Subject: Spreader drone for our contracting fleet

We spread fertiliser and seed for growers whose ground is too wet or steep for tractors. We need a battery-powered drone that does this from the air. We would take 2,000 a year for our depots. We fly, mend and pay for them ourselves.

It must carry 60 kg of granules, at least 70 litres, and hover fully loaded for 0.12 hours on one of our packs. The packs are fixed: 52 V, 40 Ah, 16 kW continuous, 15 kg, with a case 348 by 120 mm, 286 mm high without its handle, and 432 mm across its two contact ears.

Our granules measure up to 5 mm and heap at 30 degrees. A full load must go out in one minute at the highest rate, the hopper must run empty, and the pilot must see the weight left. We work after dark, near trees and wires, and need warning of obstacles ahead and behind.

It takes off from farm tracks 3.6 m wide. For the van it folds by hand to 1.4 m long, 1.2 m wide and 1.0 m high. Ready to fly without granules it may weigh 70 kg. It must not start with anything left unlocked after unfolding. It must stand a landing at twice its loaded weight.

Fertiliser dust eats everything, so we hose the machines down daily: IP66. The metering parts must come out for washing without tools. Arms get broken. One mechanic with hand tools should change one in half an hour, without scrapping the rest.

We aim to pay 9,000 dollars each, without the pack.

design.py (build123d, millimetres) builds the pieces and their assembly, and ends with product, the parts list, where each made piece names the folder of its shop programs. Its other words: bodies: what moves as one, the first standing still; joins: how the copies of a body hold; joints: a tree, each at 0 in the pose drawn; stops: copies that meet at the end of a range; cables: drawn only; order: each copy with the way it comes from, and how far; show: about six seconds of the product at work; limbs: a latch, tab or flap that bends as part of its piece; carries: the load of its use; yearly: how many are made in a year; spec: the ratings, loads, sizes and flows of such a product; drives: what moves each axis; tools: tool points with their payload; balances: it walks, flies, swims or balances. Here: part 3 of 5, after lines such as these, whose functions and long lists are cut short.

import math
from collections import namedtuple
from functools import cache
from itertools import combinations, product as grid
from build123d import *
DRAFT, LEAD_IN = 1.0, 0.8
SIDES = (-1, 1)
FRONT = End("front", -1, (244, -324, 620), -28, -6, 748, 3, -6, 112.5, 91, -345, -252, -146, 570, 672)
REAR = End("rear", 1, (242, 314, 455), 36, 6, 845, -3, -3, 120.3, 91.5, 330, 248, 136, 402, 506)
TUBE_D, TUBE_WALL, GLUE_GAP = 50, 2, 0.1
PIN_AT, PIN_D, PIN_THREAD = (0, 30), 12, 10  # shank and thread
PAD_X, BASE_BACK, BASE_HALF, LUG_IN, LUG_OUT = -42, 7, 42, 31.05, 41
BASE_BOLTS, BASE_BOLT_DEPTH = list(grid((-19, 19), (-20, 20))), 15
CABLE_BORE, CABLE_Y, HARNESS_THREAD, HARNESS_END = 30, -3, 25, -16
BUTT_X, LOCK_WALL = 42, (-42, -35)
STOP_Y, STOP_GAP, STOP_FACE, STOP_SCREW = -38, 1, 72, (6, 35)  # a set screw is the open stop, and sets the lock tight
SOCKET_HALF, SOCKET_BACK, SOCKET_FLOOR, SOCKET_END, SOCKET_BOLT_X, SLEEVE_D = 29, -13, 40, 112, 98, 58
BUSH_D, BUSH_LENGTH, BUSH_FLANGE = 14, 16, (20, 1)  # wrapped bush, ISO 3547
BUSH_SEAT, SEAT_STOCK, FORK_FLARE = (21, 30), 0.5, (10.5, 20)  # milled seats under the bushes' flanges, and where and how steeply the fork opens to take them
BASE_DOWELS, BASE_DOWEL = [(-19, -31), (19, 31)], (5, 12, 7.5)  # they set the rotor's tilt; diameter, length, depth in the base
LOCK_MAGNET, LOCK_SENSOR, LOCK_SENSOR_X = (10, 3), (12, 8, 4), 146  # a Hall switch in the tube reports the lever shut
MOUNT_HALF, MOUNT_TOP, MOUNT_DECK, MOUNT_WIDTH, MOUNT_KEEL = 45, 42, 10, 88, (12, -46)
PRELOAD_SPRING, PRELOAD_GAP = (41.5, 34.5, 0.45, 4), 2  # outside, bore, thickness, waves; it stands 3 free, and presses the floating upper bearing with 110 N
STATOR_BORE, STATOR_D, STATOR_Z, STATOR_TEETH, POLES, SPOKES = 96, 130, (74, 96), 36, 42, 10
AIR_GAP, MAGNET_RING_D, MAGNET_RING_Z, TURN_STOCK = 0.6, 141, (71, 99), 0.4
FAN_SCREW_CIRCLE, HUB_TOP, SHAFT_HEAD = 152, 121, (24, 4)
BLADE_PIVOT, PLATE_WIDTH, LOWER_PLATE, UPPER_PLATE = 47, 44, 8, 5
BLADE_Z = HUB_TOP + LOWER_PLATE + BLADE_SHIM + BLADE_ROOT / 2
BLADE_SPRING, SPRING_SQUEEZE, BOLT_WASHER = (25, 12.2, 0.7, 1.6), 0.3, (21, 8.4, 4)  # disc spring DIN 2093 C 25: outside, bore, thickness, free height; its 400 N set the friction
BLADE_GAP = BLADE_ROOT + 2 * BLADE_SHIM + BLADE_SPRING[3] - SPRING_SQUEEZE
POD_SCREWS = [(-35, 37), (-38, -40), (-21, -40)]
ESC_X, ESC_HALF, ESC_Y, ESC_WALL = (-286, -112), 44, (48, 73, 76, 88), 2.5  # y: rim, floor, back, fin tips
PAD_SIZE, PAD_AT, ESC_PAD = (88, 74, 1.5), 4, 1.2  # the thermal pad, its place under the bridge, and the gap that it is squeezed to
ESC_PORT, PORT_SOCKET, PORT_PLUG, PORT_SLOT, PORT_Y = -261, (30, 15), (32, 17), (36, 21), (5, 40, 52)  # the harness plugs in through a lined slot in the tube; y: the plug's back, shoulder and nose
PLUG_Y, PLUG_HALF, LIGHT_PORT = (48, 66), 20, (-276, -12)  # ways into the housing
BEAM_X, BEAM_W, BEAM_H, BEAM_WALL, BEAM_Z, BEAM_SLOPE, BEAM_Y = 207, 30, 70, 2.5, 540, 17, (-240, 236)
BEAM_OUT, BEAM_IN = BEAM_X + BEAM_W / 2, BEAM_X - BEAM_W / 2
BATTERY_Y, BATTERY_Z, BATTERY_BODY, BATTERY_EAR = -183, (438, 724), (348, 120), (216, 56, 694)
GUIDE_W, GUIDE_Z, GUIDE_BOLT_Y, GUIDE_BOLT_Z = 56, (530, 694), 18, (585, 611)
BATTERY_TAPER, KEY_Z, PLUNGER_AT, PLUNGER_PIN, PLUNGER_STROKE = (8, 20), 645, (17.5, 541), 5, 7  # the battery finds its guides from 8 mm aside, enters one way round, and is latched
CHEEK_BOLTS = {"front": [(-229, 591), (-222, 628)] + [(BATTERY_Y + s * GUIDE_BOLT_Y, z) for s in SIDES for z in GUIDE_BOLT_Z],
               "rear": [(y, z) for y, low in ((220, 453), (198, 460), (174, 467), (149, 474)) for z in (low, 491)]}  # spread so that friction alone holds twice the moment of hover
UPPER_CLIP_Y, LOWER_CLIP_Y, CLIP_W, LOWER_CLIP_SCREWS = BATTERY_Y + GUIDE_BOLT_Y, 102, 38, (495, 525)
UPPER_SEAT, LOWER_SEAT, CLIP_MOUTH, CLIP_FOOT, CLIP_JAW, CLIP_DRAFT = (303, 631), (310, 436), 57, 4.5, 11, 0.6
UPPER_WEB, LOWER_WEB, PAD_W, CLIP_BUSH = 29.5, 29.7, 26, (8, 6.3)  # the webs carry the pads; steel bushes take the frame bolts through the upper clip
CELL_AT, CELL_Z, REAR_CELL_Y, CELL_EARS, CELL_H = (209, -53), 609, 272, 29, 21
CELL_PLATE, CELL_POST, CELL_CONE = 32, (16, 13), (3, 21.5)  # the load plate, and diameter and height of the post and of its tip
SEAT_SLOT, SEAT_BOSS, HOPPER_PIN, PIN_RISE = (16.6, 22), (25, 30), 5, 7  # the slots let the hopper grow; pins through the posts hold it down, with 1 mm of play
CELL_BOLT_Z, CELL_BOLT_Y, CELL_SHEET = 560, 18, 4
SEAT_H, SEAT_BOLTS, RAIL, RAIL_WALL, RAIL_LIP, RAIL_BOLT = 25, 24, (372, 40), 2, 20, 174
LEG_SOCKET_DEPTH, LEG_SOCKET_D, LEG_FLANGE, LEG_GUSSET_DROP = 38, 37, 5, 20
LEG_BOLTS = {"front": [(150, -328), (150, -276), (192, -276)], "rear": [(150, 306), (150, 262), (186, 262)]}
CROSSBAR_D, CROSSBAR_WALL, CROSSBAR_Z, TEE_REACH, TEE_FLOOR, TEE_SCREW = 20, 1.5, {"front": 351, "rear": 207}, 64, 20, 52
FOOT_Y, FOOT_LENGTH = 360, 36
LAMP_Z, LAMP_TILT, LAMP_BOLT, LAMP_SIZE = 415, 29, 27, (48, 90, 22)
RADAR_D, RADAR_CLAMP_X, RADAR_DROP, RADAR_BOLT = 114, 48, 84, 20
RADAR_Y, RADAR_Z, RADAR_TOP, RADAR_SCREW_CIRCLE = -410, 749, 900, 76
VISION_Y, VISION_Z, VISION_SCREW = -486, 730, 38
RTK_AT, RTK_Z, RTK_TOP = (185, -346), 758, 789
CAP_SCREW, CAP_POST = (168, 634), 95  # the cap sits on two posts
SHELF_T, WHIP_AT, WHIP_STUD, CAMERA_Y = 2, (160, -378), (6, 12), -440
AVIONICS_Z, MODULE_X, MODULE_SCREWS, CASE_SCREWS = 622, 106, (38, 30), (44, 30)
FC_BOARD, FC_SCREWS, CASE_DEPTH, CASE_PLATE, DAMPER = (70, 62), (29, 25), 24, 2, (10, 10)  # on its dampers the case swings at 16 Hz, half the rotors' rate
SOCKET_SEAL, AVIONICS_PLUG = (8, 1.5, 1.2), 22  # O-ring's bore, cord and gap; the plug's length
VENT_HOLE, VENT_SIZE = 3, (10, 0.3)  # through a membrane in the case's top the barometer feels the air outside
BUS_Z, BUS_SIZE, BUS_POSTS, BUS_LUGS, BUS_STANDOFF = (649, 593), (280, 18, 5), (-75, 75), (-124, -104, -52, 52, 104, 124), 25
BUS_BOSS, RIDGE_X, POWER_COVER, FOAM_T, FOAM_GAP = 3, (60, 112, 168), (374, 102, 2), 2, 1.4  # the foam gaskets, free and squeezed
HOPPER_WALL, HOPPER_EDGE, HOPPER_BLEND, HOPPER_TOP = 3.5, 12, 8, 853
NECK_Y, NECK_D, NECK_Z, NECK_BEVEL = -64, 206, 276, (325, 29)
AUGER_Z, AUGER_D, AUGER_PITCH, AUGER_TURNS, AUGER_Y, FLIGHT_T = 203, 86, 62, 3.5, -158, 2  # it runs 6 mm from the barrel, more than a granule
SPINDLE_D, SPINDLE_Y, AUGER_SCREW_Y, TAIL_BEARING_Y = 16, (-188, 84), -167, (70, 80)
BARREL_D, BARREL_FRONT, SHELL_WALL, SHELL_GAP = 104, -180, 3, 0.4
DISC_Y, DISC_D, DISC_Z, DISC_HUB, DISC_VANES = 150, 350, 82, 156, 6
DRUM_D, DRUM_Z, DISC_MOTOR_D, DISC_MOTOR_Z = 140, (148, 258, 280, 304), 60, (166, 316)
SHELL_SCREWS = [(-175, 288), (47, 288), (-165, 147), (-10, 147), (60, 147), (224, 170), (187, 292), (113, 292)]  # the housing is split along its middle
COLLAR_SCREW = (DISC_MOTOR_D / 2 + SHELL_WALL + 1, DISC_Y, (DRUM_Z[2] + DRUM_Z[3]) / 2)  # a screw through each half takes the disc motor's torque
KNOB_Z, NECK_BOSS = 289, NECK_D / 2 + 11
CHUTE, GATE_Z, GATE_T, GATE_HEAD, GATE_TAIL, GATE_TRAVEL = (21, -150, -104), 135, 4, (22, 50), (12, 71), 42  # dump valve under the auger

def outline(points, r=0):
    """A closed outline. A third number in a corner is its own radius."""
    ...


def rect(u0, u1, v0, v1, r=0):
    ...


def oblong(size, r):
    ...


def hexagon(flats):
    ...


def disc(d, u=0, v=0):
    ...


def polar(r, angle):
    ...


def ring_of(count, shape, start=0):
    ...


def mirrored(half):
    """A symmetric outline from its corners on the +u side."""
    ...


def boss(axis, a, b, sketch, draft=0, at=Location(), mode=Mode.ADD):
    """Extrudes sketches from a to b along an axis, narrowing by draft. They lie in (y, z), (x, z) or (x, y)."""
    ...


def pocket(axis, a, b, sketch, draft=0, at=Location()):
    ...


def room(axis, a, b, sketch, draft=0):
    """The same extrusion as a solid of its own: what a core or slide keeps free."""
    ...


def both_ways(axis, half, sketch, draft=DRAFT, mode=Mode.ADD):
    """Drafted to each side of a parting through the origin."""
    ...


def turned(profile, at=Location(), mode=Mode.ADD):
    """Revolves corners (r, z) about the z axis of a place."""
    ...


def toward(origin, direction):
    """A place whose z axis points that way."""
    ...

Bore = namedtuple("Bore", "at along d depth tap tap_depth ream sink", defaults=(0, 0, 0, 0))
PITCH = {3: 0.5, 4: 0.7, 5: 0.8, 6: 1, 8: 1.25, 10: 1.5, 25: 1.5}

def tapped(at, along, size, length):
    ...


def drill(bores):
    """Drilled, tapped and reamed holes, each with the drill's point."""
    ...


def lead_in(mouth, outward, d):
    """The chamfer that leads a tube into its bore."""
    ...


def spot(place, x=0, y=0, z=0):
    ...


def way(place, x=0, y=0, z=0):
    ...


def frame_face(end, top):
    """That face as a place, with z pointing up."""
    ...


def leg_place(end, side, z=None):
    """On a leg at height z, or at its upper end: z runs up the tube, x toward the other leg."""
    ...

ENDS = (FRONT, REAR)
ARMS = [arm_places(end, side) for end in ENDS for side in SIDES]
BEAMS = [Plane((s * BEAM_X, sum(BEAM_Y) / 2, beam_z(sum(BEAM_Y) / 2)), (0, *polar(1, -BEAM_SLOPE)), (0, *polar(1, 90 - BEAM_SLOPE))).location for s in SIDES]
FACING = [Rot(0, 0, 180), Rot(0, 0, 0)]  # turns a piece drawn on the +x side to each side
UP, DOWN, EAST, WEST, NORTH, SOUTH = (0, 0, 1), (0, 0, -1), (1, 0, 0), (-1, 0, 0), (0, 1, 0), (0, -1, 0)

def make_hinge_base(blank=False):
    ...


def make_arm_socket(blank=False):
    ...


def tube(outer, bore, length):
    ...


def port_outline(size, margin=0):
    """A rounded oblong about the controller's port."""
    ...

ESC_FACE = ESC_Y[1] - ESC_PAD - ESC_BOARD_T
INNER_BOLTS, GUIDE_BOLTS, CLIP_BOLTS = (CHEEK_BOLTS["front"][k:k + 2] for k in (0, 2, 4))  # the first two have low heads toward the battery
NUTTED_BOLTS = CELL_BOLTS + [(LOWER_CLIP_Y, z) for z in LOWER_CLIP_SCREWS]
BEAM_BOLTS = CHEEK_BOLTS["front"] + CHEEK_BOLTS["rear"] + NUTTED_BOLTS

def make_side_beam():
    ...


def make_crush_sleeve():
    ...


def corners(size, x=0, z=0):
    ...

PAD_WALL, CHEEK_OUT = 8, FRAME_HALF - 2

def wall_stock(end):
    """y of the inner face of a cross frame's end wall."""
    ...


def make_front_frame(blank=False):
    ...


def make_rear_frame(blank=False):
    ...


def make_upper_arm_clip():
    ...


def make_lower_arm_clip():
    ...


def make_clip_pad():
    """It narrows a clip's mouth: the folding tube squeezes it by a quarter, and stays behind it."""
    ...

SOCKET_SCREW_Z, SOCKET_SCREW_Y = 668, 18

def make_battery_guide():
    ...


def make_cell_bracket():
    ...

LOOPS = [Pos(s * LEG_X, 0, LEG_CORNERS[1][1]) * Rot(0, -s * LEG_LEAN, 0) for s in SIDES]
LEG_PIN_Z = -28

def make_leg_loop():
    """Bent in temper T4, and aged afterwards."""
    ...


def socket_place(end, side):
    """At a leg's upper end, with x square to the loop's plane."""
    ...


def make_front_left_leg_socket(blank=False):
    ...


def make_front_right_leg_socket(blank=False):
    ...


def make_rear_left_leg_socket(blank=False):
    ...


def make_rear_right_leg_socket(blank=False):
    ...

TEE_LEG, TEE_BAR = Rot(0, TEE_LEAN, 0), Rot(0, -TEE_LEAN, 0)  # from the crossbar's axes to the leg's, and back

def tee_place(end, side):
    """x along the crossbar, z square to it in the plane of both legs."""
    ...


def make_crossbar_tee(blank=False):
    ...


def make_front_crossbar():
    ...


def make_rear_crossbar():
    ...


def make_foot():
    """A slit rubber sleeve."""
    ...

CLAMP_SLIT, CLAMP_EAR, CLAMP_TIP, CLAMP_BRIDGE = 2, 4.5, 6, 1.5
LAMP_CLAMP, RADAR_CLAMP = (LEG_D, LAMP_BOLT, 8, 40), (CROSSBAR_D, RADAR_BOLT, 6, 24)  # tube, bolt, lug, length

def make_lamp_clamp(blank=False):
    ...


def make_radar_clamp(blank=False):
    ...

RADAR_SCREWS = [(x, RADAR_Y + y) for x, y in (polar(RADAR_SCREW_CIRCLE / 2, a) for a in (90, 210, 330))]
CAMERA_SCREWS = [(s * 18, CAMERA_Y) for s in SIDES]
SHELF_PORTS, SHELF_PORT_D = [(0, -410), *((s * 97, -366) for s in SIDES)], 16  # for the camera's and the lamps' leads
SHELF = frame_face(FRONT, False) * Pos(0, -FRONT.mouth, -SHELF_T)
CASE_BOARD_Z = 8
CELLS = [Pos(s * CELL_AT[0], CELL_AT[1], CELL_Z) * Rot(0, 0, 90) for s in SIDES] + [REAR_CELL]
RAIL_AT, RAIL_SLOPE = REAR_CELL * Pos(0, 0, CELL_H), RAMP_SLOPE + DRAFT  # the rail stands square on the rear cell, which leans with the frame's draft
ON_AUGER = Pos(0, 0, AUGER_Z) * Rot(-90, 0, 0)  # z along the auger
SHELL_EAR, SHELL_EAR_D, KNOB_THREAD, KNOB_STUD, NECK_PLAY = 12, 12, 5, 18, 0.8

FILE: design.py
FUNNEL = ((NECK_D / 2 + NECK_PLAY + SHELL_WALL, 280.3), (BARREL_D / 2 - 6, 219.5))  # the neck seats in its cone; two thumb screws pin it there
DRIVER, DRIVER_SCREW, DRIVER_HALF = Pos(FUNNEL[0][0], NECK_Y, FUNNEL[0][1]) * Rot(0, 135, 0) * Pos(34, 0, 0), 13, (22, 44)
AUGER_PLUG = (8, 24, 8)  # the plug's nose, its body, and its height on the driver
AUGER_PLUG_AT = DRIVER * Pos(0, -DRIVER_HALF[1], AUGER_PLUG[2])
GATE_Y, GATE_PLAY = CHUTE[1] + 1 + GATE_HEAD[1] / 2, 0.45
GATE_KNOB = (GATE_HEAD[0] + 15, GATE_Y + GATE_TRAVEL / 2, GATE_Z)
FLANGE_D, FLANGE_T, FLANGE_PEG, FLANGE_LUG, TOGGLE_BOLT = 132, 12, polar(59, 45)[0], 7, 57
FLANGE_PEGS, TOGGLE_BOLTS = (corners((x, FLANGE_PEG), 0, AUGER_Z) for x in (FLANGE_PEG, TOGGLE_BOLT))


def shell_holes(side):
    holes = [tapped((side * NECK_BOSS, NECK_Y, KNOB_Z), (-side, 0, 0), KNOB_THREAD, 13), *(Bore((x, BARREL_FRONT, z), NORTH, 4.5, FLANGE_LUG + 1) for x, z in FLANGE_PEGS + TOGGLE_BOLTS if x * side > 0)]
    if side > 0:
        holes += [tapped(GATE_KNOB, WEST, KNOB_THREAD, 17), *(Bore(tuple(spot(DRIVER, s * DRIVER_SCREW)), tuple(way(DRIVER, z=-1)), 4.3, 4) for s in SIDES)]
    return holes


@cache
def spreader_body(inset):
    neck, barrel, drum, motor = FUNNEL[0][0] - inset, BARREL_D / 2 - inset, DRUM_D / 2 - inset, DISC_MOTOR_D / 2 + SHELL_WALL - inset
    low, shoulder, throat, top = DRUM_Z
    with BuildPart() as body:
        turned([(0, 302 + inset), (neck, 302 + inset), *((r - inset, z + 0.4 * inset) for r, z in FUNNEL), (0, FUNNEL[1][1] + 0.4 * inset)], Pos(0, NECK_Y, 0))
        turned([(0, BARREL_FRONT - inset), (barrel, BARREL_FRONT - inset), (barrel, DISC_Y - 10), (0, DISC_Y - 10)], ON_AUGER)
        turned([(0, low - inset), (drum, low - inset), (drum, shoulder + 4 - 0.6 * inset), (motor, throat - 0.6 * inset), (motor, top + inset), (0, top + inset)], Pos(0, DISC_Y, 0))
        both_ways("x", CHUTE[0] - inset, rect(CHUTE[1] + inset, CHUTE[2] - inset, GATE_Z - 3 * inset, AUGER_Z))
        wall, front, back = 1.2 * (SHELL_WALL - inset) + 0.25, GATE_Y - GATE_HEAD[1] / 2, GATE_Y + GATE_HEAD[1] / 2 + GATE_TRAVEL
        slot = (GATE_Z - GATE_T / 2 - wall - 0.2, GATE_Z + GATE_T / 2 + wall + 0.2)
        both_ways("x", GATE_HEAD[0] + GATE_PLAY + SHELL_WALL - inset, rect(front - wall, back + wall, *slot), 0.6)
        if inset:
            both_ways("x", GATE_TAIL[0] + 2 * GATE_PLAY, rect(back - 2, back + 8, *slot), 0.6)
            bars = [CHUTE[1] + (CHUTE[2] - CHUTE[1]) * k for k in (0.34, 0.66)]  # they keep fingers from the auger
            for side in SIDES:
                pocket("x", side * CHUTE[0], 0, [rect(y - 1.8, y + 1.8, GATE_Z + 6, GATE_Z + 14) for y in bars], DRAFT)
    return body.part


def spreader_half(side, blank):
    """The screws pass through the left half's ears and cut their thread in the right half's."""
    outer, inside = spreader_body(0), spreader_body(SHELL_WALL)
    with BuildPart() as half:
        add(outer)
        boss("x", 0, side * (SHELL_EAR if side < 0 else 4), [disc(SHELL_EAR_D, y, z) for y, z in SHELL_SCREWS], 2)
        boss("x", side * (NECK_D / 2 - 2), side * NECK_BOSS, disc(12, NECK_Y, KNOB_Z), 2)
        pocket("x", side * NECK_BOSS, side * (NECK_D / 2 - 2), disc(3.8, NECK_Y, KNOB_Z), DRAFT)
        boss("x", side * DISC_MOTOR_D / 2, side * COLLAR_SCREW[0], disc(10, *COLLAR_SCREW[1:]), 2)
        pocket("x", side * COLLAR_SCREW[0], side * (DISC_MOTOR_D / 2 - 1), disc(4.5, *COLLAR_SCREW[1:]), DRAFT)
        boss("x", 0, side * (TOGGLE_BOLT + 6), [rect(BARREL_FRONT - 1, BARREL_FRONT + FLANGE_LUG + 0.55, z - 7, z + 7) for _, z in FLANGE_PEGS[:2]], 0.6)
        pocket("y", BARREL_FRONT, BARREL_FRONT - 2, rect(-70, 70, AUGER_Z - 60, AUGER_Z + 60))
        if side > 0:
            boss("x", GATE_HEAD[0] + 2, GATE_KNOB[0], disc(11, *GATE_KNOB[1:]), DRAFT)
            pocket("x", GATE_KNOB[0], GATE_HEAD[0], disc(3.8, *GATE_KNOB[1:]), DRAFT)
        add(inside, mode=Mode.SUBTRACT)
        split(bisect_by=Plane((side * SHELL_GAP / 2, 0, 0), z_dir=(side, 0, 0)), keep=Keep.TOP)
        pocket("x", side * SHELL_EAR, 0, [disc(4 if side > 0 else 2.85, y, z) for y, z in SHELL_SCREWS], 0.7)
        if not blank:
            drill(shell_holes(side))
    return half.part


@cache
def make_spreader_left(blank=False):
    return spreader_half(1, blank)


@cache
def make_spreader_right(blank=False):
    return spreader_half(-1, blank)


GATE_OUTLINE = mirrored([(GATE_HEAD[0], -GATE_HEAD[1] / 2, 1), (GATE_HEAD[0], GATE_HEAD[1] / 2, 1), (GATE_TAIL[0], GATE_HEAD[1] / 2, 0.5), (GATE_TAIL[0], GATE_HEAD[1] / 2 + GATE_TAIL[1], 11)])
GATE_EYE = (0, GATE_HEAD[1] / 2 + GATE_TAIL[1] - GATE_TAIL[0], 16)


@cache
def make_dump_gate():
    """A slide with a finger hole; a thumb screw bears on its edge."""
    with BuildPart() as gate:
        boss("z", 0, GATE_T, outline(GATE_OUTLINE))
        with Locations(GATE_EYE[:2]):
            Hole(GATE_EYE[2] / 2)
    return gate.part


AUGER_SHAFT = 26
SPINDLE_HOLES = [Bore((0, -SPINDLE_D / 2, AUGER_SCREW_Y), NORTH, 5.1, SPINDLE_D + 1)]


@cache
def make_auger_spindle():
    """The flight is welded on. One cross screw drives it, so that an auger for another seed size is soon fitted."""
    with BuildPart() as spindle:
        boss("z", *SPINDLE_Y, disc(SPINDLE_D))
        drill(SPINDLE_HOLES)
    return spindle.part


TAIL_BORE, TAIL_WALL = SPINDLE_D + 0.4, 3


@cache
def make_auger_bearing():
    """A plain bearing on three spokes, clamped in the barrel. Its mouth is flared for the spindle's end."""
    (front, back), outer = TAIL_BEARING_Y, BARREL_D - 2 * SHELL_WALL
    with BuildPart() as bearing:
        boss("z", back, front, [disc(outer) - disc(outer - 2 * TAIL_WALL), disc(TAIL_BORE + 2.6 * TAIL_WALL), *ring_of(3, rect(0, outer / 2 - 1, -TAIL_WALL / 2, TAIL_WALL / 2), -90)], 0.7)
        pocket("z", front, back, disc(TAIL_BORE))
        pocket("z", front, front + 2.5, disc(TAIL_BORE + 5), 45)
    return bearing.part


DISC_SHAFT, DISC_HEXAGON = 14, 12


@cache
def make_spreader_disc():
    """A cone with vanes; a hexagon on the motor's shaft drives it."""
    r, rise = DISC_D / 2, DISC_HUB - DISC_Z
    with BuildPart() as vanes:
        boss("z", 0, rise, ring_of(DISC_VANES, rect(30, r - 6, -2.2, 2.2), 30), 0.7)
        turned([(30, rise - 8), (62, rise - 11), (r - 6, 7), (r - 6, 1.5)], mode=Mode.INTERSECT)
    with BuildPart() as plate:
        turned([(0, rise), (18, rise), (r - 8, 3), (r, 3), (r + 0.1, 0), (r - 9, 0), (17.3, rise - 3), (10.4, rise - 3), (10, rise - 22), (0, rise - 22)])
        add(vanes.part)
        pocket("z", rise, rise - 18, Rot(0, 0, 30) * hexagon(DISC_HEXAGON + 0.4), 0.5)
        pocket("z", rise - 22, rise - 18, disc(5.3))
    return plate.part


# ---- Bought parts, drawn simply

@cache
def screw(kind, d, length):
    head, high = {"cap": {3: (5.5, 3), 4: (7, 4), 5: (8.5, 5), 6: (10, 6), 8: (13, 8)}, "button": {3: (5.7, 1.65), 4: (7.6, 2.2), 5: (9.5, 2.75), 6: (10.5, 3.3), 8: (14, 4.4)}, "tapping": {3.5: (6.6, 2.9), 4.2: (8, 3.5)}}[kind][d]
    top = {"cap": [(head / 2, 0.9 * high), (0.45 * head, high)], "button": [(head / 2, 0.15 * high), (0.45 * head, 0.4 * high), (0.2 * head, high)], "tapping": [(head / 2, 0.55 * high), (0.32 * head, high)]}[kind]
    tip = [(0.1 * d, -length), (d / 2, 0.8 * d - length)] if kind == "tapping" else [(d / 2 - 0.5, -length), (d / 2, 0.5 - length)]
    with BuildPart() as piece:
        turned([(0, -length), *tip, (d / 2, 0), (head / 2, 0), *top, (0, high)])
        pocket("z", high, 0.45 * high, outline([polar(0.45 * d if kind == "cap" else 0.33 * d, 60 * k) for k in range(6)]))
    return piece.part


@cache
def lock_nut(d):
    flats, nut_high, high = {3: (5.5, 2.4, 4), 4: (7, 3.2, 5), 5: (8, 4.7, 6.2), 6: (10, 5.2, 7), 10: (16, 8.4, 11.4)}[d]
    with BuildPart() as nut:
        boss("z", 0, nut_high, hexagon(flats))
        boss("z", nut_high, high, disc(0.9 * flats))
        Hole(d / 2)
    return nut.part


@cache
def thin_nut():
    with BuildPart() as nut:
        boss("z", 0, 3, outline([polar(10 / math.sqrt(3), 60 * k) for k in range(6)]))
        Hole(3)
    return nut.part


@cache
def set_screw(d, length):
    with BuildPart() as piece:
        turned([(0, 0), (d / 2, 0), (d / 2, 1 - length), (d / 2 - 1, -length), (0, -length)])
        pocket("z", 0, -d / 2, outline([polar(0.29 * d, 60 * k) for k in range(6)]))
    return piece.part


@cache
def dowel(d, length, chamfer=None):
    c = chamfer or 0.1 * d
    with BuildPart() as pin:
        turned([(0, 0), (d / 2 - c, 0), (d / 2, c), (d / 2, length - c), (d / 2 - c, length), (0, length)])
    return pin.part


ring = cache(tube)


def threads(*holes):
    """Tapped holes of a bought unit, each (at, along, size, length)."""
    return [{"male": False, "d": d, "pitch": PITCH[d], "from": list(at), "to": list(Vector(at) + Vector(along) * length)} for at, along, d, length in holes]


def tap_holes(holes):
    add([boss("z", 0, length, disc(d), at=toward(at, along), mode=Mode.PRIVATE) for at, along, d, length in holes], mode=Mode.SUBTRACT)


@cache
def make_hinge_bush():
    r, t = BUSH_FLANGE[0] / 2, BUSH_FLANGE[1]
    with BuildPart() as bush:
        turned([(PIN_D / 2 + 0.02, t), (r, t), (r, 0), (BUSH_D / 2, 0), (BUSH_D / 2, -BUSH_LENGTH), (PIN_D / 2 + 0.02, -BUSH_LENGTH)])
    return bush.part


@cache
def make_harness_socket():
    with BuildPart() as socket:
        turned([(0, -PAD_WALL), (HARNESS_THREAD / 2, -PAD_WALL), (HARNESS_THREAD / 2, 0), (14, 0), (14, 3), (10, 3), (10, 13), (0, 13)])
    return socket.part


@cache
def make_harness_plug():
    with BuildPart() as plug:
        turned([(10.02, 3), (13.5, 3), (13.5, HARNESS_END - PAD_X, 1), (0, HARNESS_END - PAD_X), (0, 13), (10.02, 13)])
    return plug.part


@cache
def arm_tube(end, hand):
    """Carbon tube, drawn in the frame of the hinge."""
    outer = Pos(end.length, 0, 0) * Rot(hand * (end.motor_twist - end.hinge_twist), 0, 0)
    with BuildPart() as piece:
        boss("x", SOCKET_FLOOR, end.length + MOUNT_HALF, disc(TUBE_D))
        pocket("x", SOCKET_FLOOR, end.length + MOUNT_HALF, disc(TUBE_D - 2 * TUBE_WALL))
        pocket("z", -30, 30, disc(5.2, SOCKET_BOLT_X))
        pocket("y", -30, 30, disc(5.2), at=outer)
        pocket("y", 0, 30, port_outline(PORT_SLOT), at=outer)
    return piece.part


@cache
def make_tube_grommet():
    """It lines the slot, so that neither plug nor leads touch the carbon."""
    with BuildPart() as grommet:
        boss("y", 0, 30, port_outline(PORT_SLOT, 2))
        boss("x", ESC_PORT - 30, ESC_PORT + 30, disc(TUBE_D + 3) - disc(TUBE_D), mode=Mode.INTERSECT)
        add(room("y", 0, 30, port_outline(PORT_SLOT, 0.1)) & room("x", ESC_PORT - 30, ESC_PORT + 30, disc(TUBE_D + 3) - disc(TUBE_D - 2 * TUBE_WALL - 4)))
        pocket("y", 0, 30, port_outline(PORT_PLUG, -0.2))
    return grommet.part


@cache
def make_controller_socket():
    with BuildPart() as socket:
        boss("y", ESC_FACE, PORT_Y[1], port_outline(PORT_SOCKET))
        pocket("y", *PORT_Y[1:], port_outline(PORT_SOCKET, -1.5))
    return socket.part


@cache
def make_controller_plug():
    with BuildPart() as plug:
        boss("y", *PORT_Y[:2], port_outline(PORT_PLUG))
        boss("y", *PORT_Y[1:], port_outline(PORT_SOCKET, -1.5))
        chamfer(plug.edges().group_by(Axis.Y)[-1], LEAD_IN)
    return plug.part


@cache
def make_thermal_pad():
    with BuildPart() as pad:
        Box(*PAD_SIZE, align=(Align.CENTER, Align.CENTER, Align.MIN))
    return pad.part


@cache
def make_lock_sensor():
    length, width, high = LOCK_SENSOR
    with BuildPart() as sensor:
        boss("x", LOCK_SENSOR_X - length / 2, LOCK_SENSOR_X + length / 2, disc(TUBE_D - 2 * TUBE_WALL) & rect(-TUBE_D / 2, TUBE_WALL + high - TUBE_D / 2, -width / 2, width / 2))
    return sensor.part


@cache
def make_preload_spring():
    """Its crests stand 0.2 higher than its gap."""
    outer, bore, t, waves = PRELOAD_SPRING
    rise = (PRELOAD_GAP + 0.2 - t) / 2
    rims = [Edge.make_spline([Vector(*polar(d / 2, a), rise - 0.1 + rise * math.cos(math.radians(waves * a))) for a in range(0, 360, 15)], periodic=True) for d in (outer, bore)]
    with BuildPart() as spring:
        add(Solid.extrude(Face.make_surface_from_curves(*rims), (0, 0, t)))
    return spring.part


@cache
def make_blade_spring():
    """At its free height."""
    outer, bore, t, high = BLADE_SPRING
    with BuildPart() as spring:
        turned([(outer / 2, 0), (outer / 2, t), (bore / 2, high), (bore / 2, high - t)])
    return spring.part


@cache
def make_stator():
    """Laminated core with a coil on each tooth."""
    low, high = STATOR_Z
    with BuildPart() as stator:
        boss("z", low, high, disc(STATOR_BORE + 8))
        boss("z", low - 4.5, high + 4.5, ring_of(STATOR_TEETH, outline([(STATOR_BORE / 2 + 3.5, -3.9), (STATOR_D / 2 - 2, -4.9), (STATOR_D / 2 - 2, 4.9), (STATOR_BORE / 2 + 3.5, 3.9)])))
        boss("z", low, high, ring_of(STATOR_TEETH, rect(STATOR_D / 2 - 2.5, STATOR_D / 2 - 0.15, -4.3, 4.3)))
        Hole(STATOR_BORE / 2)
    return stator.part


@cache
def make_magnet_ring():
    with BuildPart() as rotor:
        turned([(MAGNET_RING_D / 2 - 2.4, MAGNET_RING_Z[0]), (MAGNET_RING_D / 2, MAGNET_RING_Z[0]), (MAGNET_RING_D / 2, MAGNET_RING_Z[1]), (MAGNET_RING_D / 2 - 2.4, MAGNET_RING_Z[1])])
        boss("z", *STATOR_Z, ring_of(POLES, rect(STATOR_D / 2 + AIR_GAP, MAGNET_RING_D / 2 - 2, -4.2, 4.2)))
    return rotor.part


@cache
def make_pod_bush():
    with BuildPart() as bush:
        turned([(2.1, 0), (3, 0), (3, 6), (5.25, 6), (5.25, 7), (2.1, 7)])
    return bush.part


@cache
def make_phase_plug():
    with BuildPart() as plug:
        boss("x", ESC_X[1] - ESC_WALL, ESC_X[1] + 16, rect(*PLUG_Y, -PLUG_HALF, PLUG_HALF, 2))
        boss("x", ESC_X[1] + 16, ESC_X[1] + 36, rect(PLUG_Y[0] + 1, PLUG_Y[1] - 3, 3 - PLUG_HALF, PLUG_HALF - 3, 3))
    return plug.part


@cache
def make_status_light():
    with BuildPart() as light:
        boss("y", ESC_Y[2], ESC_Y[2] + 5, rect(ESC_X[0] + 6, ESC_X[0] + 18, -36, 36, 3), 15)
        boss("y", ESC_Y[2] + 5, ESC_Y[2] + 6.5, [disc(6, ESC_X[0] + 12, z) for z in (-27, -9, 9, 27)], 20)
    return light.part


@cache
def make_battery():
    """Its ears rest on the guides and plug into the sockets. Its tapered ribs push the latch pins back, and they drop into holes."""
    (w, d), (low, top), (ear, ear_w, ear_z), (taper, rise) = BATTERY_BODY, BATTERY_Z, BATTERY_EAR, BATTERY_TAPER
    rib, foot = rect(-w / 2 - 7, w / 2 + 7, 4.3 - GUIDE_W / 2, GUIDE_W / 2 - 4.3), low + 4
    with BuildPart() as battery:
        boss("z", foot, ear_z, rect(-w / 2, w / 2, -d / 2, d / 2, 6))
        pocket("y", 23 - d / 2, d / 2 - 23, [outline([(s * (w / 2 - taper), foot), (s * w / 2, foot), (s * w / 2, foot + rise)]) for s in SIDES])
        boss("z", ear_z, top - 6, [rect(-w / 2 - 6, w / 2 + 6, -d / 2 - 3, d / 2 + 3, 8), rect(-ear, ear, -ear_w / 2, ear_w / 2, 4)])
        bumpers = [rect(x - 21, x + 21, y - 12, y + 12, 6) for x, y in corners((w / 2 - 12, d / 2 - 11))]
        boss("z", low, low + 26, bumpers)
        boss("z", ear_z - 4, top, bumpers)
        boss("z", foot + rise, ear_z, rib)
        boss("z", foot + rise, foot, rib, math.degrees(math.atan2(taper, rise)))
        boss("z", foot + 2 * rise, ear_z, rect(w / 2, w / 2 + 12, -5, 5))  # this key lands on the key screw if the battery is turned round
        boss("y", -12, 12, outline([(-110, top - 6), (-80, top + 10, 20), (80, top + 10, 20), (110, top - 6), (98, top - 6), (78, top + 4, 14), (-78, top + 4, 14), (-98, top - 6)]))
        for s in SIDES:
            pocket("x", s * (w / 2 + 7), s * w / 2, disc(PLUNGER_PIN + 0.6, s * PLUNGER_AT[0], PLUNGER_AT[1]))
            pocket("y", s * d / 2, s * (d / 2 - 1.5), [rect(x - 15, x + 15, low + 28, ear_z - 22, 5) for x in (-128, -88, -48, 48, 88, 128)])
            pocket("y", s * d / 2, s * (d / 2 - 8), [rect(-9, 9, z, z + 10) for z in range(low + 30, ear_z - 50, 14)])
            pocket("y", s * d / 2, s * (d / 2 - 3), [disc(6, x, z) for x, z in ((0, low + 22), *corners((w / 2 - 14, 96), 0, low + 132))])  # screws of the case
            pocket("y", s * d / 2, s * (d / 2 - 1), rect(34 - w / 2, w / 2 - 34, low + 13, low + 14.5))  # seam of the bottom frame
    return battery.part


@cache
def make_battery_latch():
    """An index plunger's body; the spring and the rest position are inside."""
    with BuildPart() as body:
        turned([(0, -10), (5, -10), (5, 30), (0, 30)])
        boss("z", 0, 5, hexagon(13))
        pocket("z", -10, 30, disc(PLUNGER_PIN + 0.1))
        pocket("z", 8, 12 + PLUNGER_STROKE, disc(7.5))
    return body.part


@cache
def make_latch_pin():
    r, tip = PLUNGER_PIN / 2, -9.5 - PLUNGER_STROKE
    with BuildPart() as pin:
        turned([(0, tip), (r, tip, 1.5), (r, 8), (3.6, 8), (3.6, 12), (r, 12), (r, 30.2), (5.5, 30.2), (6, 38), (9, 41), (9, 47, 2), (0, 47)])
    return pin.part


SOCKET_BODY = (24, 52, 655)


@cache
def make_battery_socket():
    depth, width, low = SOCKET_BODY
    with BuildPart() as socket:
        boss("z", low, BATTERY_EAR[2], rect(0, depth, -width / 2, width / 2, 3))
        pocket("z", BATTERY_EAR[2], BATTERY_EAR[2] - 14, [rect(6, 18, y - 1, y + 1) for y in range(-18, 19, 6)])
        pocket("x", depth, 6, [disc(8, s * SOCKET_SCREW_Y, SOCKET_SCREW_Z) for s in SIDES])
        pocket("x", 6, 0, [disc(4.5, s * SOCKET_SCREW_Y, SOCKET_SCREW_Z) for s in SIDES])
    return socket.part


@cache
def make_load_cell():
    with BuildPart() as cell:
        boss("z", 0, 6, rect(-CELL_EARS - 6, CELL_EARS + 6, -9, 9, 5))
        boss("z", 0, CELL_H - 2, rect(-23, 23, -18, 18, 5))
        turned([(0, -2), (CELL_PLATE / 2, -2), (CELL_PLATE / 2, 0), (CELL_POST[0] / 2, 0), (CELL_POST[0] / 2, CELL_POST[1]), (CELL_CONE[0] / 2, CELL_CONE[1]), (0, CELL_CONE[1])], Pos(0, 0, CELL_H))
        pocket("y", -10, 10, disc(HOPPER_PIN + 2, 0, CELL_H + PIN_RISE))
        pocket("z", 0, 6, [disc(4.5, s * CELL_EARS) for s in SIDES])
    return cell.part


@cache
def ball_lock_pin(grip):
    """Its two balls sink while the button is pressed."""
    r = HOPPER_PIN / 2
    with BuildPart() as pin:
        turned([(0, -grip - 4.5), (r - 0.6, -grip - 4.5), (r, -grip - 3.9), (r, 0), (5, 0), (5, 10), (9, 13), (9, 17, 1), (2.5, 17), (2.5, 20), (0, 20)])
        with Locations(*((s * (r - 0.7), 0, -grip - 1.3) for s in SIDES)):
            Sphere(1.25)
    return pin.part


def nut_threads(size):
    return [((0, 0, 0), UP, size, 2 * size + 4)]


@cache
def rivet_nut(size):
    """Countersunk, closed at its end, and drawn as set."""
    r, end = size / 2 + 1, 2 * size + 6
    with BuildPart() as nut:
        turned([(0, 0), (r + 1, 0), (r, 1), (r, HOPPER_WALL + 0.05), (r + 1.2, HOPPER_WALL + 0.05), (r + 1.2, HOPPER_WALL + 1.3), (r, HOPPER_WALL + 1.3), (r, end), (0, end)])
        tap_holes(nut_threads(size))
    return nut.part


RADAR_THREADS = [((x, y - RADAR_Y, 0), UP, 4, 9) for x, y in RADAR_SCREWS]
RADAR_BASE = 22


@cache
def make_radar_base():
    with BuildPart() as base:
        boss("z", 0, RADAR_BASE, disc(RADAR_D + 1))
        tap_holes(RADAR_THREADS)
    return base.part


@cache
def make_radome():
    with BuildPart() as dome:
        turned([(0, RADAR_BASE), (RADAR_D / 2, RADAR_BASE), (RADAR_D / 2 - 2, RADAR_TOP - RADAR_Z, 5), (0, RADAR_TOP - RADAR_Z)])
    return dome.part


@cache
def make_rear_radar():
    """It lies along x under the rear crossbar, on two lugs."""
    r = RADAR_D / 2
    with BuildPart() as radar:
        turned([(0, -70), (r - 2, -70, 5), (r, 62), (r + 1, 62), (r + 1, 80, 3), (36, 80), (33, 118, 4), (0, 118)], Rot(0, 90, 0))
        boss("x", 112, 128, disc(16, 0, 24))
        boss("x", 128, 140, disc(12, 0, 24), 10)
        for turn in (0, 60, 120):  # ribs and screw heads of the end cap
            boss("y", -1.5, 1.5, outline([(80, -53), (111, -33), (111, 33), (80, 53)]), at=Rot(turn + 30, 0, 0))
        boss("x", 80, 83, ring_of(6, disc(6, 49), 30))
        boss("x", 116, 120, ring_of(4, disc(5, 20), 45))
        for s in SIDES:
            boss("z", r - 6, RADAR_DROP - RADAR_BOLT + 6, rect(s * RADAR_CLAMP_X - 10, s * RADAR_CLAMP_X + 10, CLAMP_EAR, CLAMP_EAR + RADAR_CLAMP[2]))
        pocket("y", 0, 15, [disc(5.3, s * RADAR_CLAMP_X, RADAR_DROP - RADAR_BOLT) for s in SIDES])
    return radar.part


ANTENNA_THREAD = [((0, 0, 0), UP, 4, 9)]


@cache
def make_rtk_antenna():
    with BuildPart() as antenna:
        turned([(0, 0), (20, 0), (18.5, RTK_TOP - RTK_Z, 3), (0, RTK_TOP - RTK_Z)])
        tap_holes(ANTENNA_THREAD)
    return antenna.part

@cache
def make_shelf_grommet():
    r = SHELF_PORT_D / 2
    with BuildPart() as grommet:
        turned([(r - 2.5, -2), (r - 0.6, -2), (r + 0.7, 0), (r, 0), (r, SHELF_T), (r + 2, SHELF_T), (r + 2, SHELF_T + 1.5, 0.7), (r - 2.5, SHELF_T + 1.5, 0.7)])
    return grommet.part


@cache
def make_radio_whip():
    with BuildPart() as whip:
        turned([(0, 0), (8, 0), (8, 6), (6, 10), (5.5, 68, 4), (0, 68)])
        boss("z", 0, -WHIP_STUD[1], disc(WHIP_STUD[0]))
    return whip.part


@cache
def make_stereo_camera():
    with BuildPart() as bar:
        boss("y", 0, -16, rect(-97, 97, -13, 13, 8), 6)
        boss("y", -14, -19, [rect(s * 62, s * 95, -11.5, 11.5, 6) for s in SIDES], 25)
        boss("y", -14, -21, [disc(20, s * 84) for s in SIDES], 12)
        pocket("y", -21, -19, [disc(11, s * 84) for s in SIDES])
        pocket("y", -16, -6, [disc(8, s * VISION_SCREW) for s in SIDES])
        pocket("y", -6, 0, [disc(3.4, s * VISION_SCREW) for s in SIDES])
    return bar.part


GIMBAL_DROP = 50
GIMBAL_THREADS = [((x, 0, 0), DOWN, 3, 7) for x, _ in CAMERA_SCREWS]


@cache
def make_camera_yoke():
    with BuildPart() as yoke:
        boss("z", 0, -26, rect(-31, 31, -16, 16, 4))
        boss("x", -31, 31, outline([(-16, -24), (16, -24), (9, -GIMBAL_DROP - 10, 8), (-9, -GIMBAL_DROP - 10, 8)]))
        pocket("z", -29, -70, rect(-17.3, 17.3, -30, 30))
        pocket("x", -24, 24, disc(8.1, 0, -GIMBAL_DROP))
        tap_holes(GIMBAL_THREADS)
    return yoke.part


@cache
def make_camera_head():
    with BuildPart() as head:
        boss("x", -17, 17, rect(-15, 13, -12, 12, 5))
        boss("x", -23.8, 23.8, disc(8))
        boss("y", -15, -20, disc(17))
        pocket("y", -20, -18.5, disc(11))
    return head.part


@cache
def make_lamp():
    """Origin at its bolt; it shines toward -y."""
    w, h, t = LAMP_SIZE
    with BuildPart() as lamp:
        boss("y", -18, -18 - t, rect(-w / 2, w / 2, -h / 2, h / 2, 9))
        boss("x", CLAMP_EAR, CLAMP_EAR + LAMP_CLAMP[2], outline([(-19, -16), (7, -7, 5), (7, 7, 5), (-19, 16)]))
        pocket("y", -18, -26, [rect(s * (w / 2 - 9), s * w, z - 1.5, z + 1.5) for s in SIDES for z in range(-32, 33, 8)])  # cooling ribs
        pocket("y", -18 - t, -15 - t, rect(5 - w / 2, w / 2 - 5, 5 - h / 2, h / 2 - 5, 5))
        pocket("x", 0, 15, disc(5.3))
    return lamp.part


LENSES = [Pos(x, -15 - LAMP_SIZE[2], z) for x in (-8, 8) for z in range(-28, 29, 14)]


@cache
def make_lamp_lens():
    with BuildPart() as lens:
        boss("y", 0, -2.5, disc(9), 25)
    return lens.part


@cache
def make_module():
    """A sealed, ribbed case with two ears and two coaxial sockets."""
    u, v = MODULE_SCREWS
    with BuildPart() as module:
        boss("z", 0, 4, rect(-u - 5, u + 5, -v - 5, v + 5, 4))
        boss("z", 4, 24, rect(5 - u, u - 5, -v - 4, v + 4, 4))
        pocket("z", 24, 22, [rect(-u, u, y - 1.5, y + 1.5) for y in range(-24, 25, 8)])
        boss("y", v + 4, v + 12, [disc(6.4, x, 14) for x in (-12, 12)])
        pocket("z", 0, 4, [disc(4.5, x, y) for x, y in corners(MODULE_SCREWS)])
    return module.part


DAMPER_THREADS = [((0, 0, DAMPER[1]), DOWN, 4, 4.5)]


@cache
def make_case_damper():
    with BuildPart() as damper:
        turned([(0, -4), (2, -4), (2, 0), (DAMPER[0] / 2, 0), (DAMPER[0] / 2, 1.5), (3.5, 3.5), (DAMPER[0] / 2, 5.5), (DAMPER[0] / 2, DAMPER[1]), (0, DAMPER[1])])
        tap_holes(DAMPER_THREADS)
    return damper.part


SOCKET_SHOULDER, SOCKET_TIP = CASE_DEPTH - 2 - SOCKET_SEAL[2] - CASE_BOARD_Z, CASE_DEPTH + 8 - CASE_BOARD_Z


@cache
def make_avionics_socket():
    with BuildPart() as socket:
        turned([(0, 0), (5.8, 0), (5.8, SOCKET_SHOULDER), (4, SOCKET_SHOULDER), (4, SOCKET_TIP - 0.5), (3.5, SOCKET_TIP), (0, SOCKET_TIP)])
    return socket.part


@cache
def make_socket_seal():
    with BuildPart() as seal:
        Torus((SOCKET_SEAL[0] + SOCKET_SEAL[1]) / 2, SOCKET_SEAL[1] / 2)
    return seal.part


@cache
def make_case_vent():
    with BuildPart() as vent:
        boss("z", 0, VENT_SIZE[1], disc(VENT_SIZE[0]))
    return vent.part


@cache
def make_avionics_plug():
    with BuildPart() as plug:
        turned([(4, 0), (5.5, 0), (5.5, 10), (3.5, AVIONICS_PLUG), (0, AVIONICS_PLUG), (0, 8), (4, 8)])
    return plug.part


@cache
def make_compass():
    with BuildPart() as compass:
        boss("z", 0, 10, oblong((30, 30), 4), 3)
    return compass.part


@cache
def make_lead_clip():
    with BuildPart() as clip:
        boss("z", 0, -2, oblong((20, 20), 2))
        boss("x", -5, 5, disc(12, 0, -7))
        pocket("x", -5, 5, [disc(8, 0, -7), rect(0, 7, -10, -4)])
    return clip.part


POST_THREADS = [((0, 0, CAP_POST), DOWN, 4, 10)]


@cache
def make_cap_post():
    with BuildPart() as post:
        boss("z", 0, CAP_POST, outline([polar(4.6, 60 * k) for k in range(6)]))
        boss("z", 0, -6, disc(4))
        tap_holes(POST_THREADS)
    return post.part


INSULATOR_THREADS = [((0, 0, BUS_STANDOFF), DOWN, 5, 10)]


@cache
def make_insulator():
    with BuildPart() as insulator:
        boss("z", 0, BUS_STANDOFF, outline([polar(7.5, 60 * k) for k in range(6)]))
        boss("z", 0, -7, disc(5))
        tap_holes(INSULATOR_THREADS)
    return insulator.part


LUG_BARREL = (11.5, 14)


@cache
def make_cable_lug():
    with BuildPart() as lug:
        boss("z", 0, 2, [disc(12), rect(0, LUG_BARREL[0], -4, 4)])
        boss("z", 0, LUG_BARREL[1], disc(11, LUG_BARREL[0]))
        pocket("z", 0, 2, disc(5.3))
    return lug.part


@cache
def make_auger_gearmotor():
    """Along z: the spigot enters the barrel, the finned motor points away from it."""
    spigot = BARREL_D / 2 - SHELL_WALL - 0.3
    with BuildPart() as case:
        turned([(0, 7), (spigot - 1, 7), (spigot, 6), (spigot, 0), (FLANGE_D / 2, 0), (FLANGE_D / 2, -FLANGE_T, 1), (59, -FLANGE_T), (56, -16), (52, -30, 2), (42, -30), (42, -66, 3), (0, -66)])
        boss("z", 0, FLANGE_LUG - 1, [disc(4.2, *p) for p in corners((FLANGE_PEG, FLANGE_PEG))], 2)  # these pegs take the torque
        boss("z", -30, -33, ring_of(4, disc(6, 46.5), 45))  # screw heads
        pocket("z", -66, -58, [rect(x - 2.5, x + 2.5, -h, h) for x, h in ((-27, 20), (-18, 29), (-9, 33), (0, 35), (9, 33), (18, 29), (27, 20))])
        boss("z", -58, -76, rect(-34, 6, -9, 9, 4), at=Rot(0, 0, 30))
        boss("z", -58, -68.5, [disc(5.5, x, y) for x, y in ((-19, -21), (-2, -8), (33, 1), (-30, 11), (-12, 19), (-12, 35))])
        boss("y", 40, 68, rect(-20, 20, -11, -1, 3))
        pocket("z", 7, -14, disc(AUGER_SHAFT + 0.1))
    return case.part


AUGER_THREAD = [((0, SPINDLE_D / 2, AUGER_SCREW_Y), NORTH, 5, (AUGER_SHAFT - SPINDLE_D) / 2)]


@cache
def make_auger_shaft():
    with BuildPart() as shaft:
        boss("z", BARREL_FRONT - 13.9, AUGER_SCREW_Y + 7, disc(AUGER_SHAFT))
        pocket("z", SPINDLE_Y[0], AUGER_SCREW_Y + 7, disc(SPINDLE_D + 0.1))
        lead_in((0, 0, AUGER_SCREW_Y + 7), UP, SPINDLE_D + 0.1)
        pocket("y", -AUGER_SHAFT / 2, 0, disc(5.1, 0, AUGER_SCREW_Y))
        pocket("y", 0, AUGER_SHAFT / 2, disc(5, 0, AUGER_SCREW_Y))
    return shaft.part


@cache
def make_auger_flight():
    rims = [Edge.make_helix(AUGER_PITCH, AUGER_TURNS * AUGER_PITCH, d / 2, (0, 0, AUGER_Y), lefthand=True) for d in (AUGER_D, SPINDLE_D)]
    with BuildPart() as flight:
        add(Solid.extrude(Face.make_surface_from_curves(*rims), (0, 0, FLIGHT_T)))
    return flight.part


@cache
def make_toggle_latch():
    """A grooved jaw that takes the gearmotor's flange. It swings on the lower bolt, and its toggle hooks the upper one; it is drawn shut, as one piece."""
    r, half, (ends, lips) = FLANGE_D / 2, FLANGE_T / 2, (outline([(0, 0), polar(120, a), polar(120, -a)]) for a in (36, 24))
    with BuildPart() as latch:
        boss("y", -half, half, [disc(2 * r + 12) & ends, *(disc(9.5, TOGGLE_BOLT, s * FLANGE_PEG) for s in SIDES)])
        boss("y", 2 - half, half - 2, [outline([(66, 26), (97, -5), (93, -9), (64, 19)], 1.5), outline([(68, 6), (82, 2, 4), (88, -12), (85, -13), (79, -1, 3), (68, 2)])])
        pocket("y", -half, half, [disc(2 * r), *(disc(4.3, TOGGLE_BOLT, s * FLANGE_PEG) for s in SIDES)])
        for side in SIDES:
            boss("y", side * half, side * (half + 3), (disc(2 * r + 12) - disc(2 * r - 10)) & lips)
    return latch.part


DISC_MOTOR_THREADS = [((s * DISC_MOTOR_D / 2, 0, COLLAR_SCREW[2]), (-s, 0, 0), 4, 8) for s in SIDES]


@cache
def make_disc_motor():
    low, high = DISC_MOTOR_Z
    r = DISC_MOTOR_D / 2
    with BuildPart() as case:
        turned([(DISC_SHAFT / 2 + 0.05, low), (r - 8, low), (r, low + 10), (r, DRUM_Z[3]), (r + 4, DRUM_Z[3]), (r + 4, high, 3), (0, high), (0, low + 20), (DISC_SHAFT / 2 + 0.05, low + 20)])
        tap_holes(DISC_MOTOR_THREADS)
    return case.part


DISC_THREAD = [((0, 0, DISC_HUB - 18), UP, 5, 12)]


@cache
def make_disc_shaft():
    with BuildPart() as shaft:
        boss("z", DISC_HUB + 2, DISC_MOTOR_Z[0] + 19.9, disc(DISC_SHAFT))
        boss("z", DISC_HUB - 18, DISC_HUB + 2, Rot(0, 0, 30) * hexagon(DISC_HEXAGON))
        tap_holes(DISC_THREAD)
    return shaft.part


@cache
def make_knob():
    with BuildPart() as knob:
        boss("z", 0, 4, disc(11))
        boss("z", 4, 17, outline([polar(13 - 2 * (k % 2), 15 * k) for k in range(24)]))
        boss("z", 0, -KNOB_STUD, disc(KNOB_THREAD))
    return knob.part


@cache
def make_spreader_driver():
    u, v = DRIVER_HALF
    with BuildPart() as box:
        boss("z", 0, 16, rect(-u, u, -v, v, 3))
        boss("z", 16, 31, [rect(x - 0.9, x + 0.9, 2 - v, v - 2) for x in range(2 - u, u, 5)])
        pocket("z", 31, 6, [disc(8.4, s * DRIVER_SCREW) for s in SIDES])
        pocket("z", 6, 0, [disc(4.5, s * DRIVER_SCREW) for s in SIDES])
        pocket("y", -v, AUGER_PLUG[0] - v, disc(8, 0, AUGER_PLUG[2]))
    return box.part


@cache
def make_auger_plug():
    """It parts by hand, so that the auger and its motor can leave the barrel."""
    with BuildPart() as plug:
        boss("y", AUGER_PLUG[0], 0, disc(7.9))
        boss("y", 0, -AUGER_PLUG[1], disc(11))
    return plug.part


# ---- Where the copies stand

OVER, ALONG_X, BACK_X, ALONG_Y, BACK_Y = Rot(180, 0, 0), Rot(0, 90, 0), Rot(0, -90, 0), Rot(-90, 0, 0), Rot(90, 0, 0)  # each turns z that way
BLADES = [a.rotor * Rot(0, 0, turn) * Pos(BLADE_PIVOT, 0, BLADE_Z) for a in ARMS for turn in (0, 180)]
POD_SEATS = [a.motor * Pos(x, s * seat, z) * (ALONG_Y if s > 0 else BACK_Y) for a in ARMS for s in SIDES for (x, z), seat in ((POD_SCREWS[0], MOUNT_WIDTH / 2), (POD_SCREWS[1 + (s > 0)], MOUNT_KEEL[0] / 2))]
LEGS = [(end, side) for end in ENDS for side in SIDES]
LAMP_RINGS = [Plane(leg_place(FRONT, s, LAMP_Z).position, way(LOOPS[s > 0], 1), way(leg_place(FRONT, s), z=1)).location for s in SIDES]
LAMPS = [p * Pos(0, -LAMP_BOLT, 0) * Rot(LAMP_TILT, 0, 0) for p in LAMP_RINGS]
CROSSBARS = [Pos(-tee_place(end, -1).position.X, 0, 0) * tee_place(end, -1) for end in ENDS]
RADAR_RINGS = [Plane(CROSSBARS[1].position + Vector(s * RADAR_CLAMP_X, 0, 0), NORTH, EAST).location for s in SIDES]
WALL_OUT, WALL_IN = Pos(0, FRONT.wall, 0) * BACK_Y, Pos(0, wall_stock(FRONT), 0) * ALONG_Y * Rot(0, 0, 180)  # on both, y is the height
BUSBARS = [WALL_IN * Pos(0, z, BUS_BOSS + BUS_STANDOFF) for z in BUS_Z]
LUGS = [bar * Pos(x, 0, BUS_SIZE[2]) * Rot(0, 0, turn) for bar, turn in zip(BUSBARS, (-90, 90)) for x in BUS_LUGS]
YOKE = SHELF * Pos(0, CAMERA_Y, 0)
GUIDES = [turn * Pos(BEAM_IN, 0, 0) for turn in FACING]
TUBE_R, PLATE_TOP = SLEEVE_D / 2 - 0.2, HUB_TOP + LOWER_PLATE + BLADE_GAP + UPPER_PLATE
WASHER_T = 1.6
CLIP_PADS = [Pos(0, y, z) * turn * Pos(x, 0, 0) * flip * Pos(0, 0, web + (x - base - 3) * math.tan(math.radians(CLIP_DRAFT))) * Rot(0, -CLIP_DRAFT, 0) for turn in FACING
             for base, y, (x, z), web, flips in ((CHEEK_OUT, UPPER_CLIP_Y, UPPER_SEAT, UPPER_WEB, (OVER, Location())), (BEAM_OUT, LOWER_CLIP_Y, LOWER_SEAT, LOWER_WEB, (Location(),))) for flip in flips]
LEAD_CLIP, COMPASS = BEAMS[1] * Pos(-105, 0, -BEAM_H / 2), Pos(0, REAR.wall, 450) * ALONG_Y
PLUNGERS = [Pos(0, BATTERY_Y, 0) * p * Pos(0, *PLUNGER_AT) * ALONG_X for p in GUIDES]
CASE_FOOT = WALL_OUT * Pos(0, AVIONICS_Z, DAMPER[1])
CASE = CASE_FOOT * Pos(0, 0, CASE_PLATE + FOAM_GAP)
HOPPER_PINS = [*(Pos(s * CELL_AT[0], CELL_AT[1], CELL_Z + CELL_H + PIN_RISE) * (ALONG_X if s > 0 else BACK_X) * Pos(0, 0, SEAT_BOSS[1] / 2) for s in SIDES),
               RAIL_AT * Pos(0, RAIL[1] / 2, PIN_RISE) * ALONG_Y]


def outward(side, x, y, z):
    """On the side of the frame, with z pointing out."""
    return Pos(side * x, y, z) * (ALONG_X if side > 0 else BACK_X)


if __name__ == "__main__":
    assembly = Compound(children=[
        Location() * make_front_frame(),  # Front frame-1
        Location() * make_rear_frame(),  # Rear frame-1
        *[p * make_side_beam() for p in BEAMS],  # Side beam
        *[outward(s, BEAM_IN, y, z) * make_crush_sleeve() for s in SIDES for y, z in BEAM_BOLTS],  # Crush sleeve
        *[outward(s, CHEEK_OUT, y, z) * screw("cap", 6, 45) for s in SIDES for y, z in CHEEK_BOLTS["rear"] + GUIDE_BOLTS],  # Frame bolt
        *[outward(s, BEAM_IN - WASHER_T, y, z) * OVER * screw("button", 6, 45) for s in SIDES for y, z in INNER_BOLTS],  # Cheek bolt
        *[outward(s, BEAM_IN, y, z) * OVER * ring(12, 6.4, WASHER_T) for s in SIDES for y, z in CHEEK_BOLTS["rear"] + INNER_BOLTS + NUTTED_BOLTS],  # Beam washer
        *[outward(s, BEAM_IN - WASHER_T, y, z) * OVER * lock_nut(6) for s in SIDES for y, z in CHEEK_BOLTS["rear"]],  # Frame nut
        *[outward(s, CHEEK_OUT, y, z) * lock_nut(6) for s in SIDES for y, z in INNER_BOLTS],  # Cheek nut
        *[Pos(0, BATTERY_Y, GUIDE_Z[0]) * p * make_battery_guide() for p in GUIDES],  # Battery guide
        *[Pos(0, BATTERY_Y, 0) * p * make_battery_socket() for p in GUIDES],  # Battery socket
        *[outward(s, BEAM_IN + 6, BATTERY_Y + k * SOCKET_SCREW_Y, SOCKET_SCREW_Z) * screw("cap", 4, 16) for s in SIDES for k in SIDES],  # Socket screw
        outward(-1, BEAM_IN - 4, BATTERY_Y, KEY_Z) * OVER * screw("cap", 5, 6),  # Key screw-1
        *[p * make_battery_latch() for p in PLUNGERS],  # Battery latch
        *[p * make_latch_pin() for p in PLUNGERS],  # Latch pin
        Pos(0, BATTERY_Y, 0) * make_battery(),  # Battery-1
        *[Pos(0, UPPER_CLIP_Y, UPPER_SEAT[1]) * p * Pos(CHEEK_OUT, 0, 0) * make_upper_arm_clip() for p in FACING],  # Upper arm clip
        *[outward(s, CHEEK_OUT, y, z) * ring(*CLIP_BUSH, CLIP_FOOT) for s in SIDES for y, z in CLIP_BOLTS],  # Clip bush
        *[outward(s, CHEEK_OUT + CLIP_FOOT + WASHER_T, y, z) * screw("cap", 6, 50) for s in SIDES for y, z in CLIP_BOLTS],  # Upper clip bolt
        *[Pos(0, LOWER_CLIP_Y, LOWER_SEAT[1]) * p * Pos(BEAM_OUT, 0, 0) * make_lower_arm_clip() for p in FACING],  # Lower arm clip
        *[outward(s, x + CLIP_FOOT, y, z) * ring(12, 6.4, WASHER_T) for s in SIDES for x, bolts in ((CHEEK_OUT, CLIP_BOLTS), (BEAM_OUT, NUTTED_BOLTS[2:])) for y, z in bolts],  # Clip washer
        *[p * make_clip_pad() for p in CLIP_PADS],  # Clip pad
        *[Pos(0, CELL_AT[1], CELL_Z) * p * Pos(BEAM_OUT, 0, 0) * make_cell_bracket() for p in FACING],  # Cell bracket
        *[outward(s, BEAM_IN - WASHER_T, y, z) * OVER * screw("cap", 6, 45) for s in SIDES for y, z in NUTTED_BOLTS],  # Beam bolt
        *[outward(s, BEAM_OUT + (CLIP_FOOT + WASHER_T if y == LOWER_CLIP_Y else CELL_SHEET), y, z) * lock_nut(6) for s in SIDES for y, z in NUTTED_BOLTS],  # Beam nut
        *[p * make_load_cell() for p in CELLS],  # Load cell
        *[p * Pos(s * CELL_EARS, 0, 6) * screw("cap", 4, 10) for p in CELLS for s in SIDES],  # Cell screw

        *[p * make_leg_loop() for p in LOOPS],  # Leg loop
        *[p * Pos(0, s * FOOT_Y + FOOT_LENGTH / 2, 0) * BACK_Y * make_foot() for p in LOOPS for s in SIDES],  # Foot
        socket_place(FRONT, -1) * make_front_right_leg_socket(),  # Front right leg socket-1
        socket_place(FRONT, 1) * make_front_left_leg_socket(),  # Front left leg socket-1
        socket_place(REAR, -1) * make_rear_right_leg_socket(),  # Rear right leg socket-1
        socket_place(REAR, 1) * make_rear_left_leg_socket(),  # Rear left leg socket-1
        *[frame_face(end, False) * Pos(s * x, y - end.mouth, -LEG_FLANGE) * OVER * screw("cap", 6, 16) for end, s in LEGS for x, y in LEG_BOLTS[end.name]],  # Leg socket bolt
        *[socket_place(end, s) * outward(s, LEG_SOCKET_D / 2 + 0.05, 0, LEG_PIN_Z) * screw("button", 5, 45) for end, s in LEGS],  # Leg bolt
        *[socket_place(end, s) * outward(-s, LEG_SOCKET_D / 2 + 0.05, 0, LEG_PIN_Z) * lock_nut(5) for end, s in LEGS],  # Leg nut
        *[tee_place(end, s) * TEE_LEG * make_crossbar_tee() for end, s in LEGS],  # Crossbar tee
        CROSSBARS[0] * make_front_crossbar(),  # Front crossbar-1
        CROSSBARS[1] * make_rear_crossbar(),  # Rear crossbar-1
        *[tee_place(end, s) * Pos(TEE_SCREW, 0, 0) * (ALONG_Y if s * end.way < 0 else BACK_Y) * Pos(0, 0, CROSSBAR_D / 2 + 3.2) * screw("button", 4, 35) for end, s in LEGS],  # Tee bolt
        *[tee_place(end, s) * Pos(TEE_SCREW, 0, 0) * (BACK_Y if s * end.way < 0 else ALONG_Y) * Pos(0, 0, CROSSBAR_D / 2 + 3.2) * lock_nut(4) for end, s in LEGS],  # Tee nut
        *[p * make_lamp_clamp() for p in LAMP_RINGS],  # Lamp clamp
        *[p * make_lamp() for p in LAMPS],  # Lamp
        *[p * q * make_lamp_lens() for p in LAMPS for q in LENSES],  # Lamp lens
        *[p * make_radar_clamp() for p in RADAR_RINGS],  # Radar clamp
        Pos(CROSSBARS[1].position) * Pos(0, 0, -RADAR_DROP) * make_rear_radar(),  # Rear radar-1
        *[p * outward(1, CLAMP_EAR + c[2], -c[1], 0) * screw("cap", 5, 25) for rings, c in ((LAMP_RINGS, LAMP_CLAMP), (RADAR_RINGS, RADAR_CLAMP)) for p in rings],  # Clamp bolt
        *[p * outward(-1, CLAMP_EAR, -c[1], 0) * lock_nut(5) for rings, c in ((LAMP_RINGS, LAMP_CLAMP), (RADAR_RINGS, RADAR_CLAMP)) for p in rings],  # Clamp nut

        *[a.folding * make_hinge_base() for a in ARMS],  # Hinge base
        *[a.folding * Pos(PAD_X + BASE_DOWEL[2], y, z) * BACK_X * dowel(*BASE_DOWEL[:2]) for a in ARMS for y, z in BASE_DOWELS],  # Hinge dowel
        *[a.hinge * Pos(PAD_X - PAD_WALL, y, z) * BACK_X * screw("cap", 8, 20) for a in ARMS for y, z in BASE_BOLTS],  # Hinge bolt
        *[a.folding * Pos(PAD_X, CABLE_Y, 0) * ALONG_X * make_harness_socket() for a in ARMS],  # Harness socket
        *[a.folding * Pos(PAD_X, CABLE_Y, 0) * ALONG_X * make_harness_plug() for a in ARMS],  # Harness plug
        *[a.folding * make_arm_socket() for a in ARMS],  # Arm socket
        *[a.hinge * Pos(0, a.hand * PIN_AT[1], 0) * p * Pos(0, 0, BUSH_SEAT[1]) * make_hinge_bush() for a in ARMS for p in (Location(), OVER)],  # Hinge bush
        *[a.folding * Pos(BUTT_X + STOP_SCREW[1], STOP_Y, 0) * ALONG_X * set_screw(*STOP_SCREW) for a in ARMS],  # Stop screw
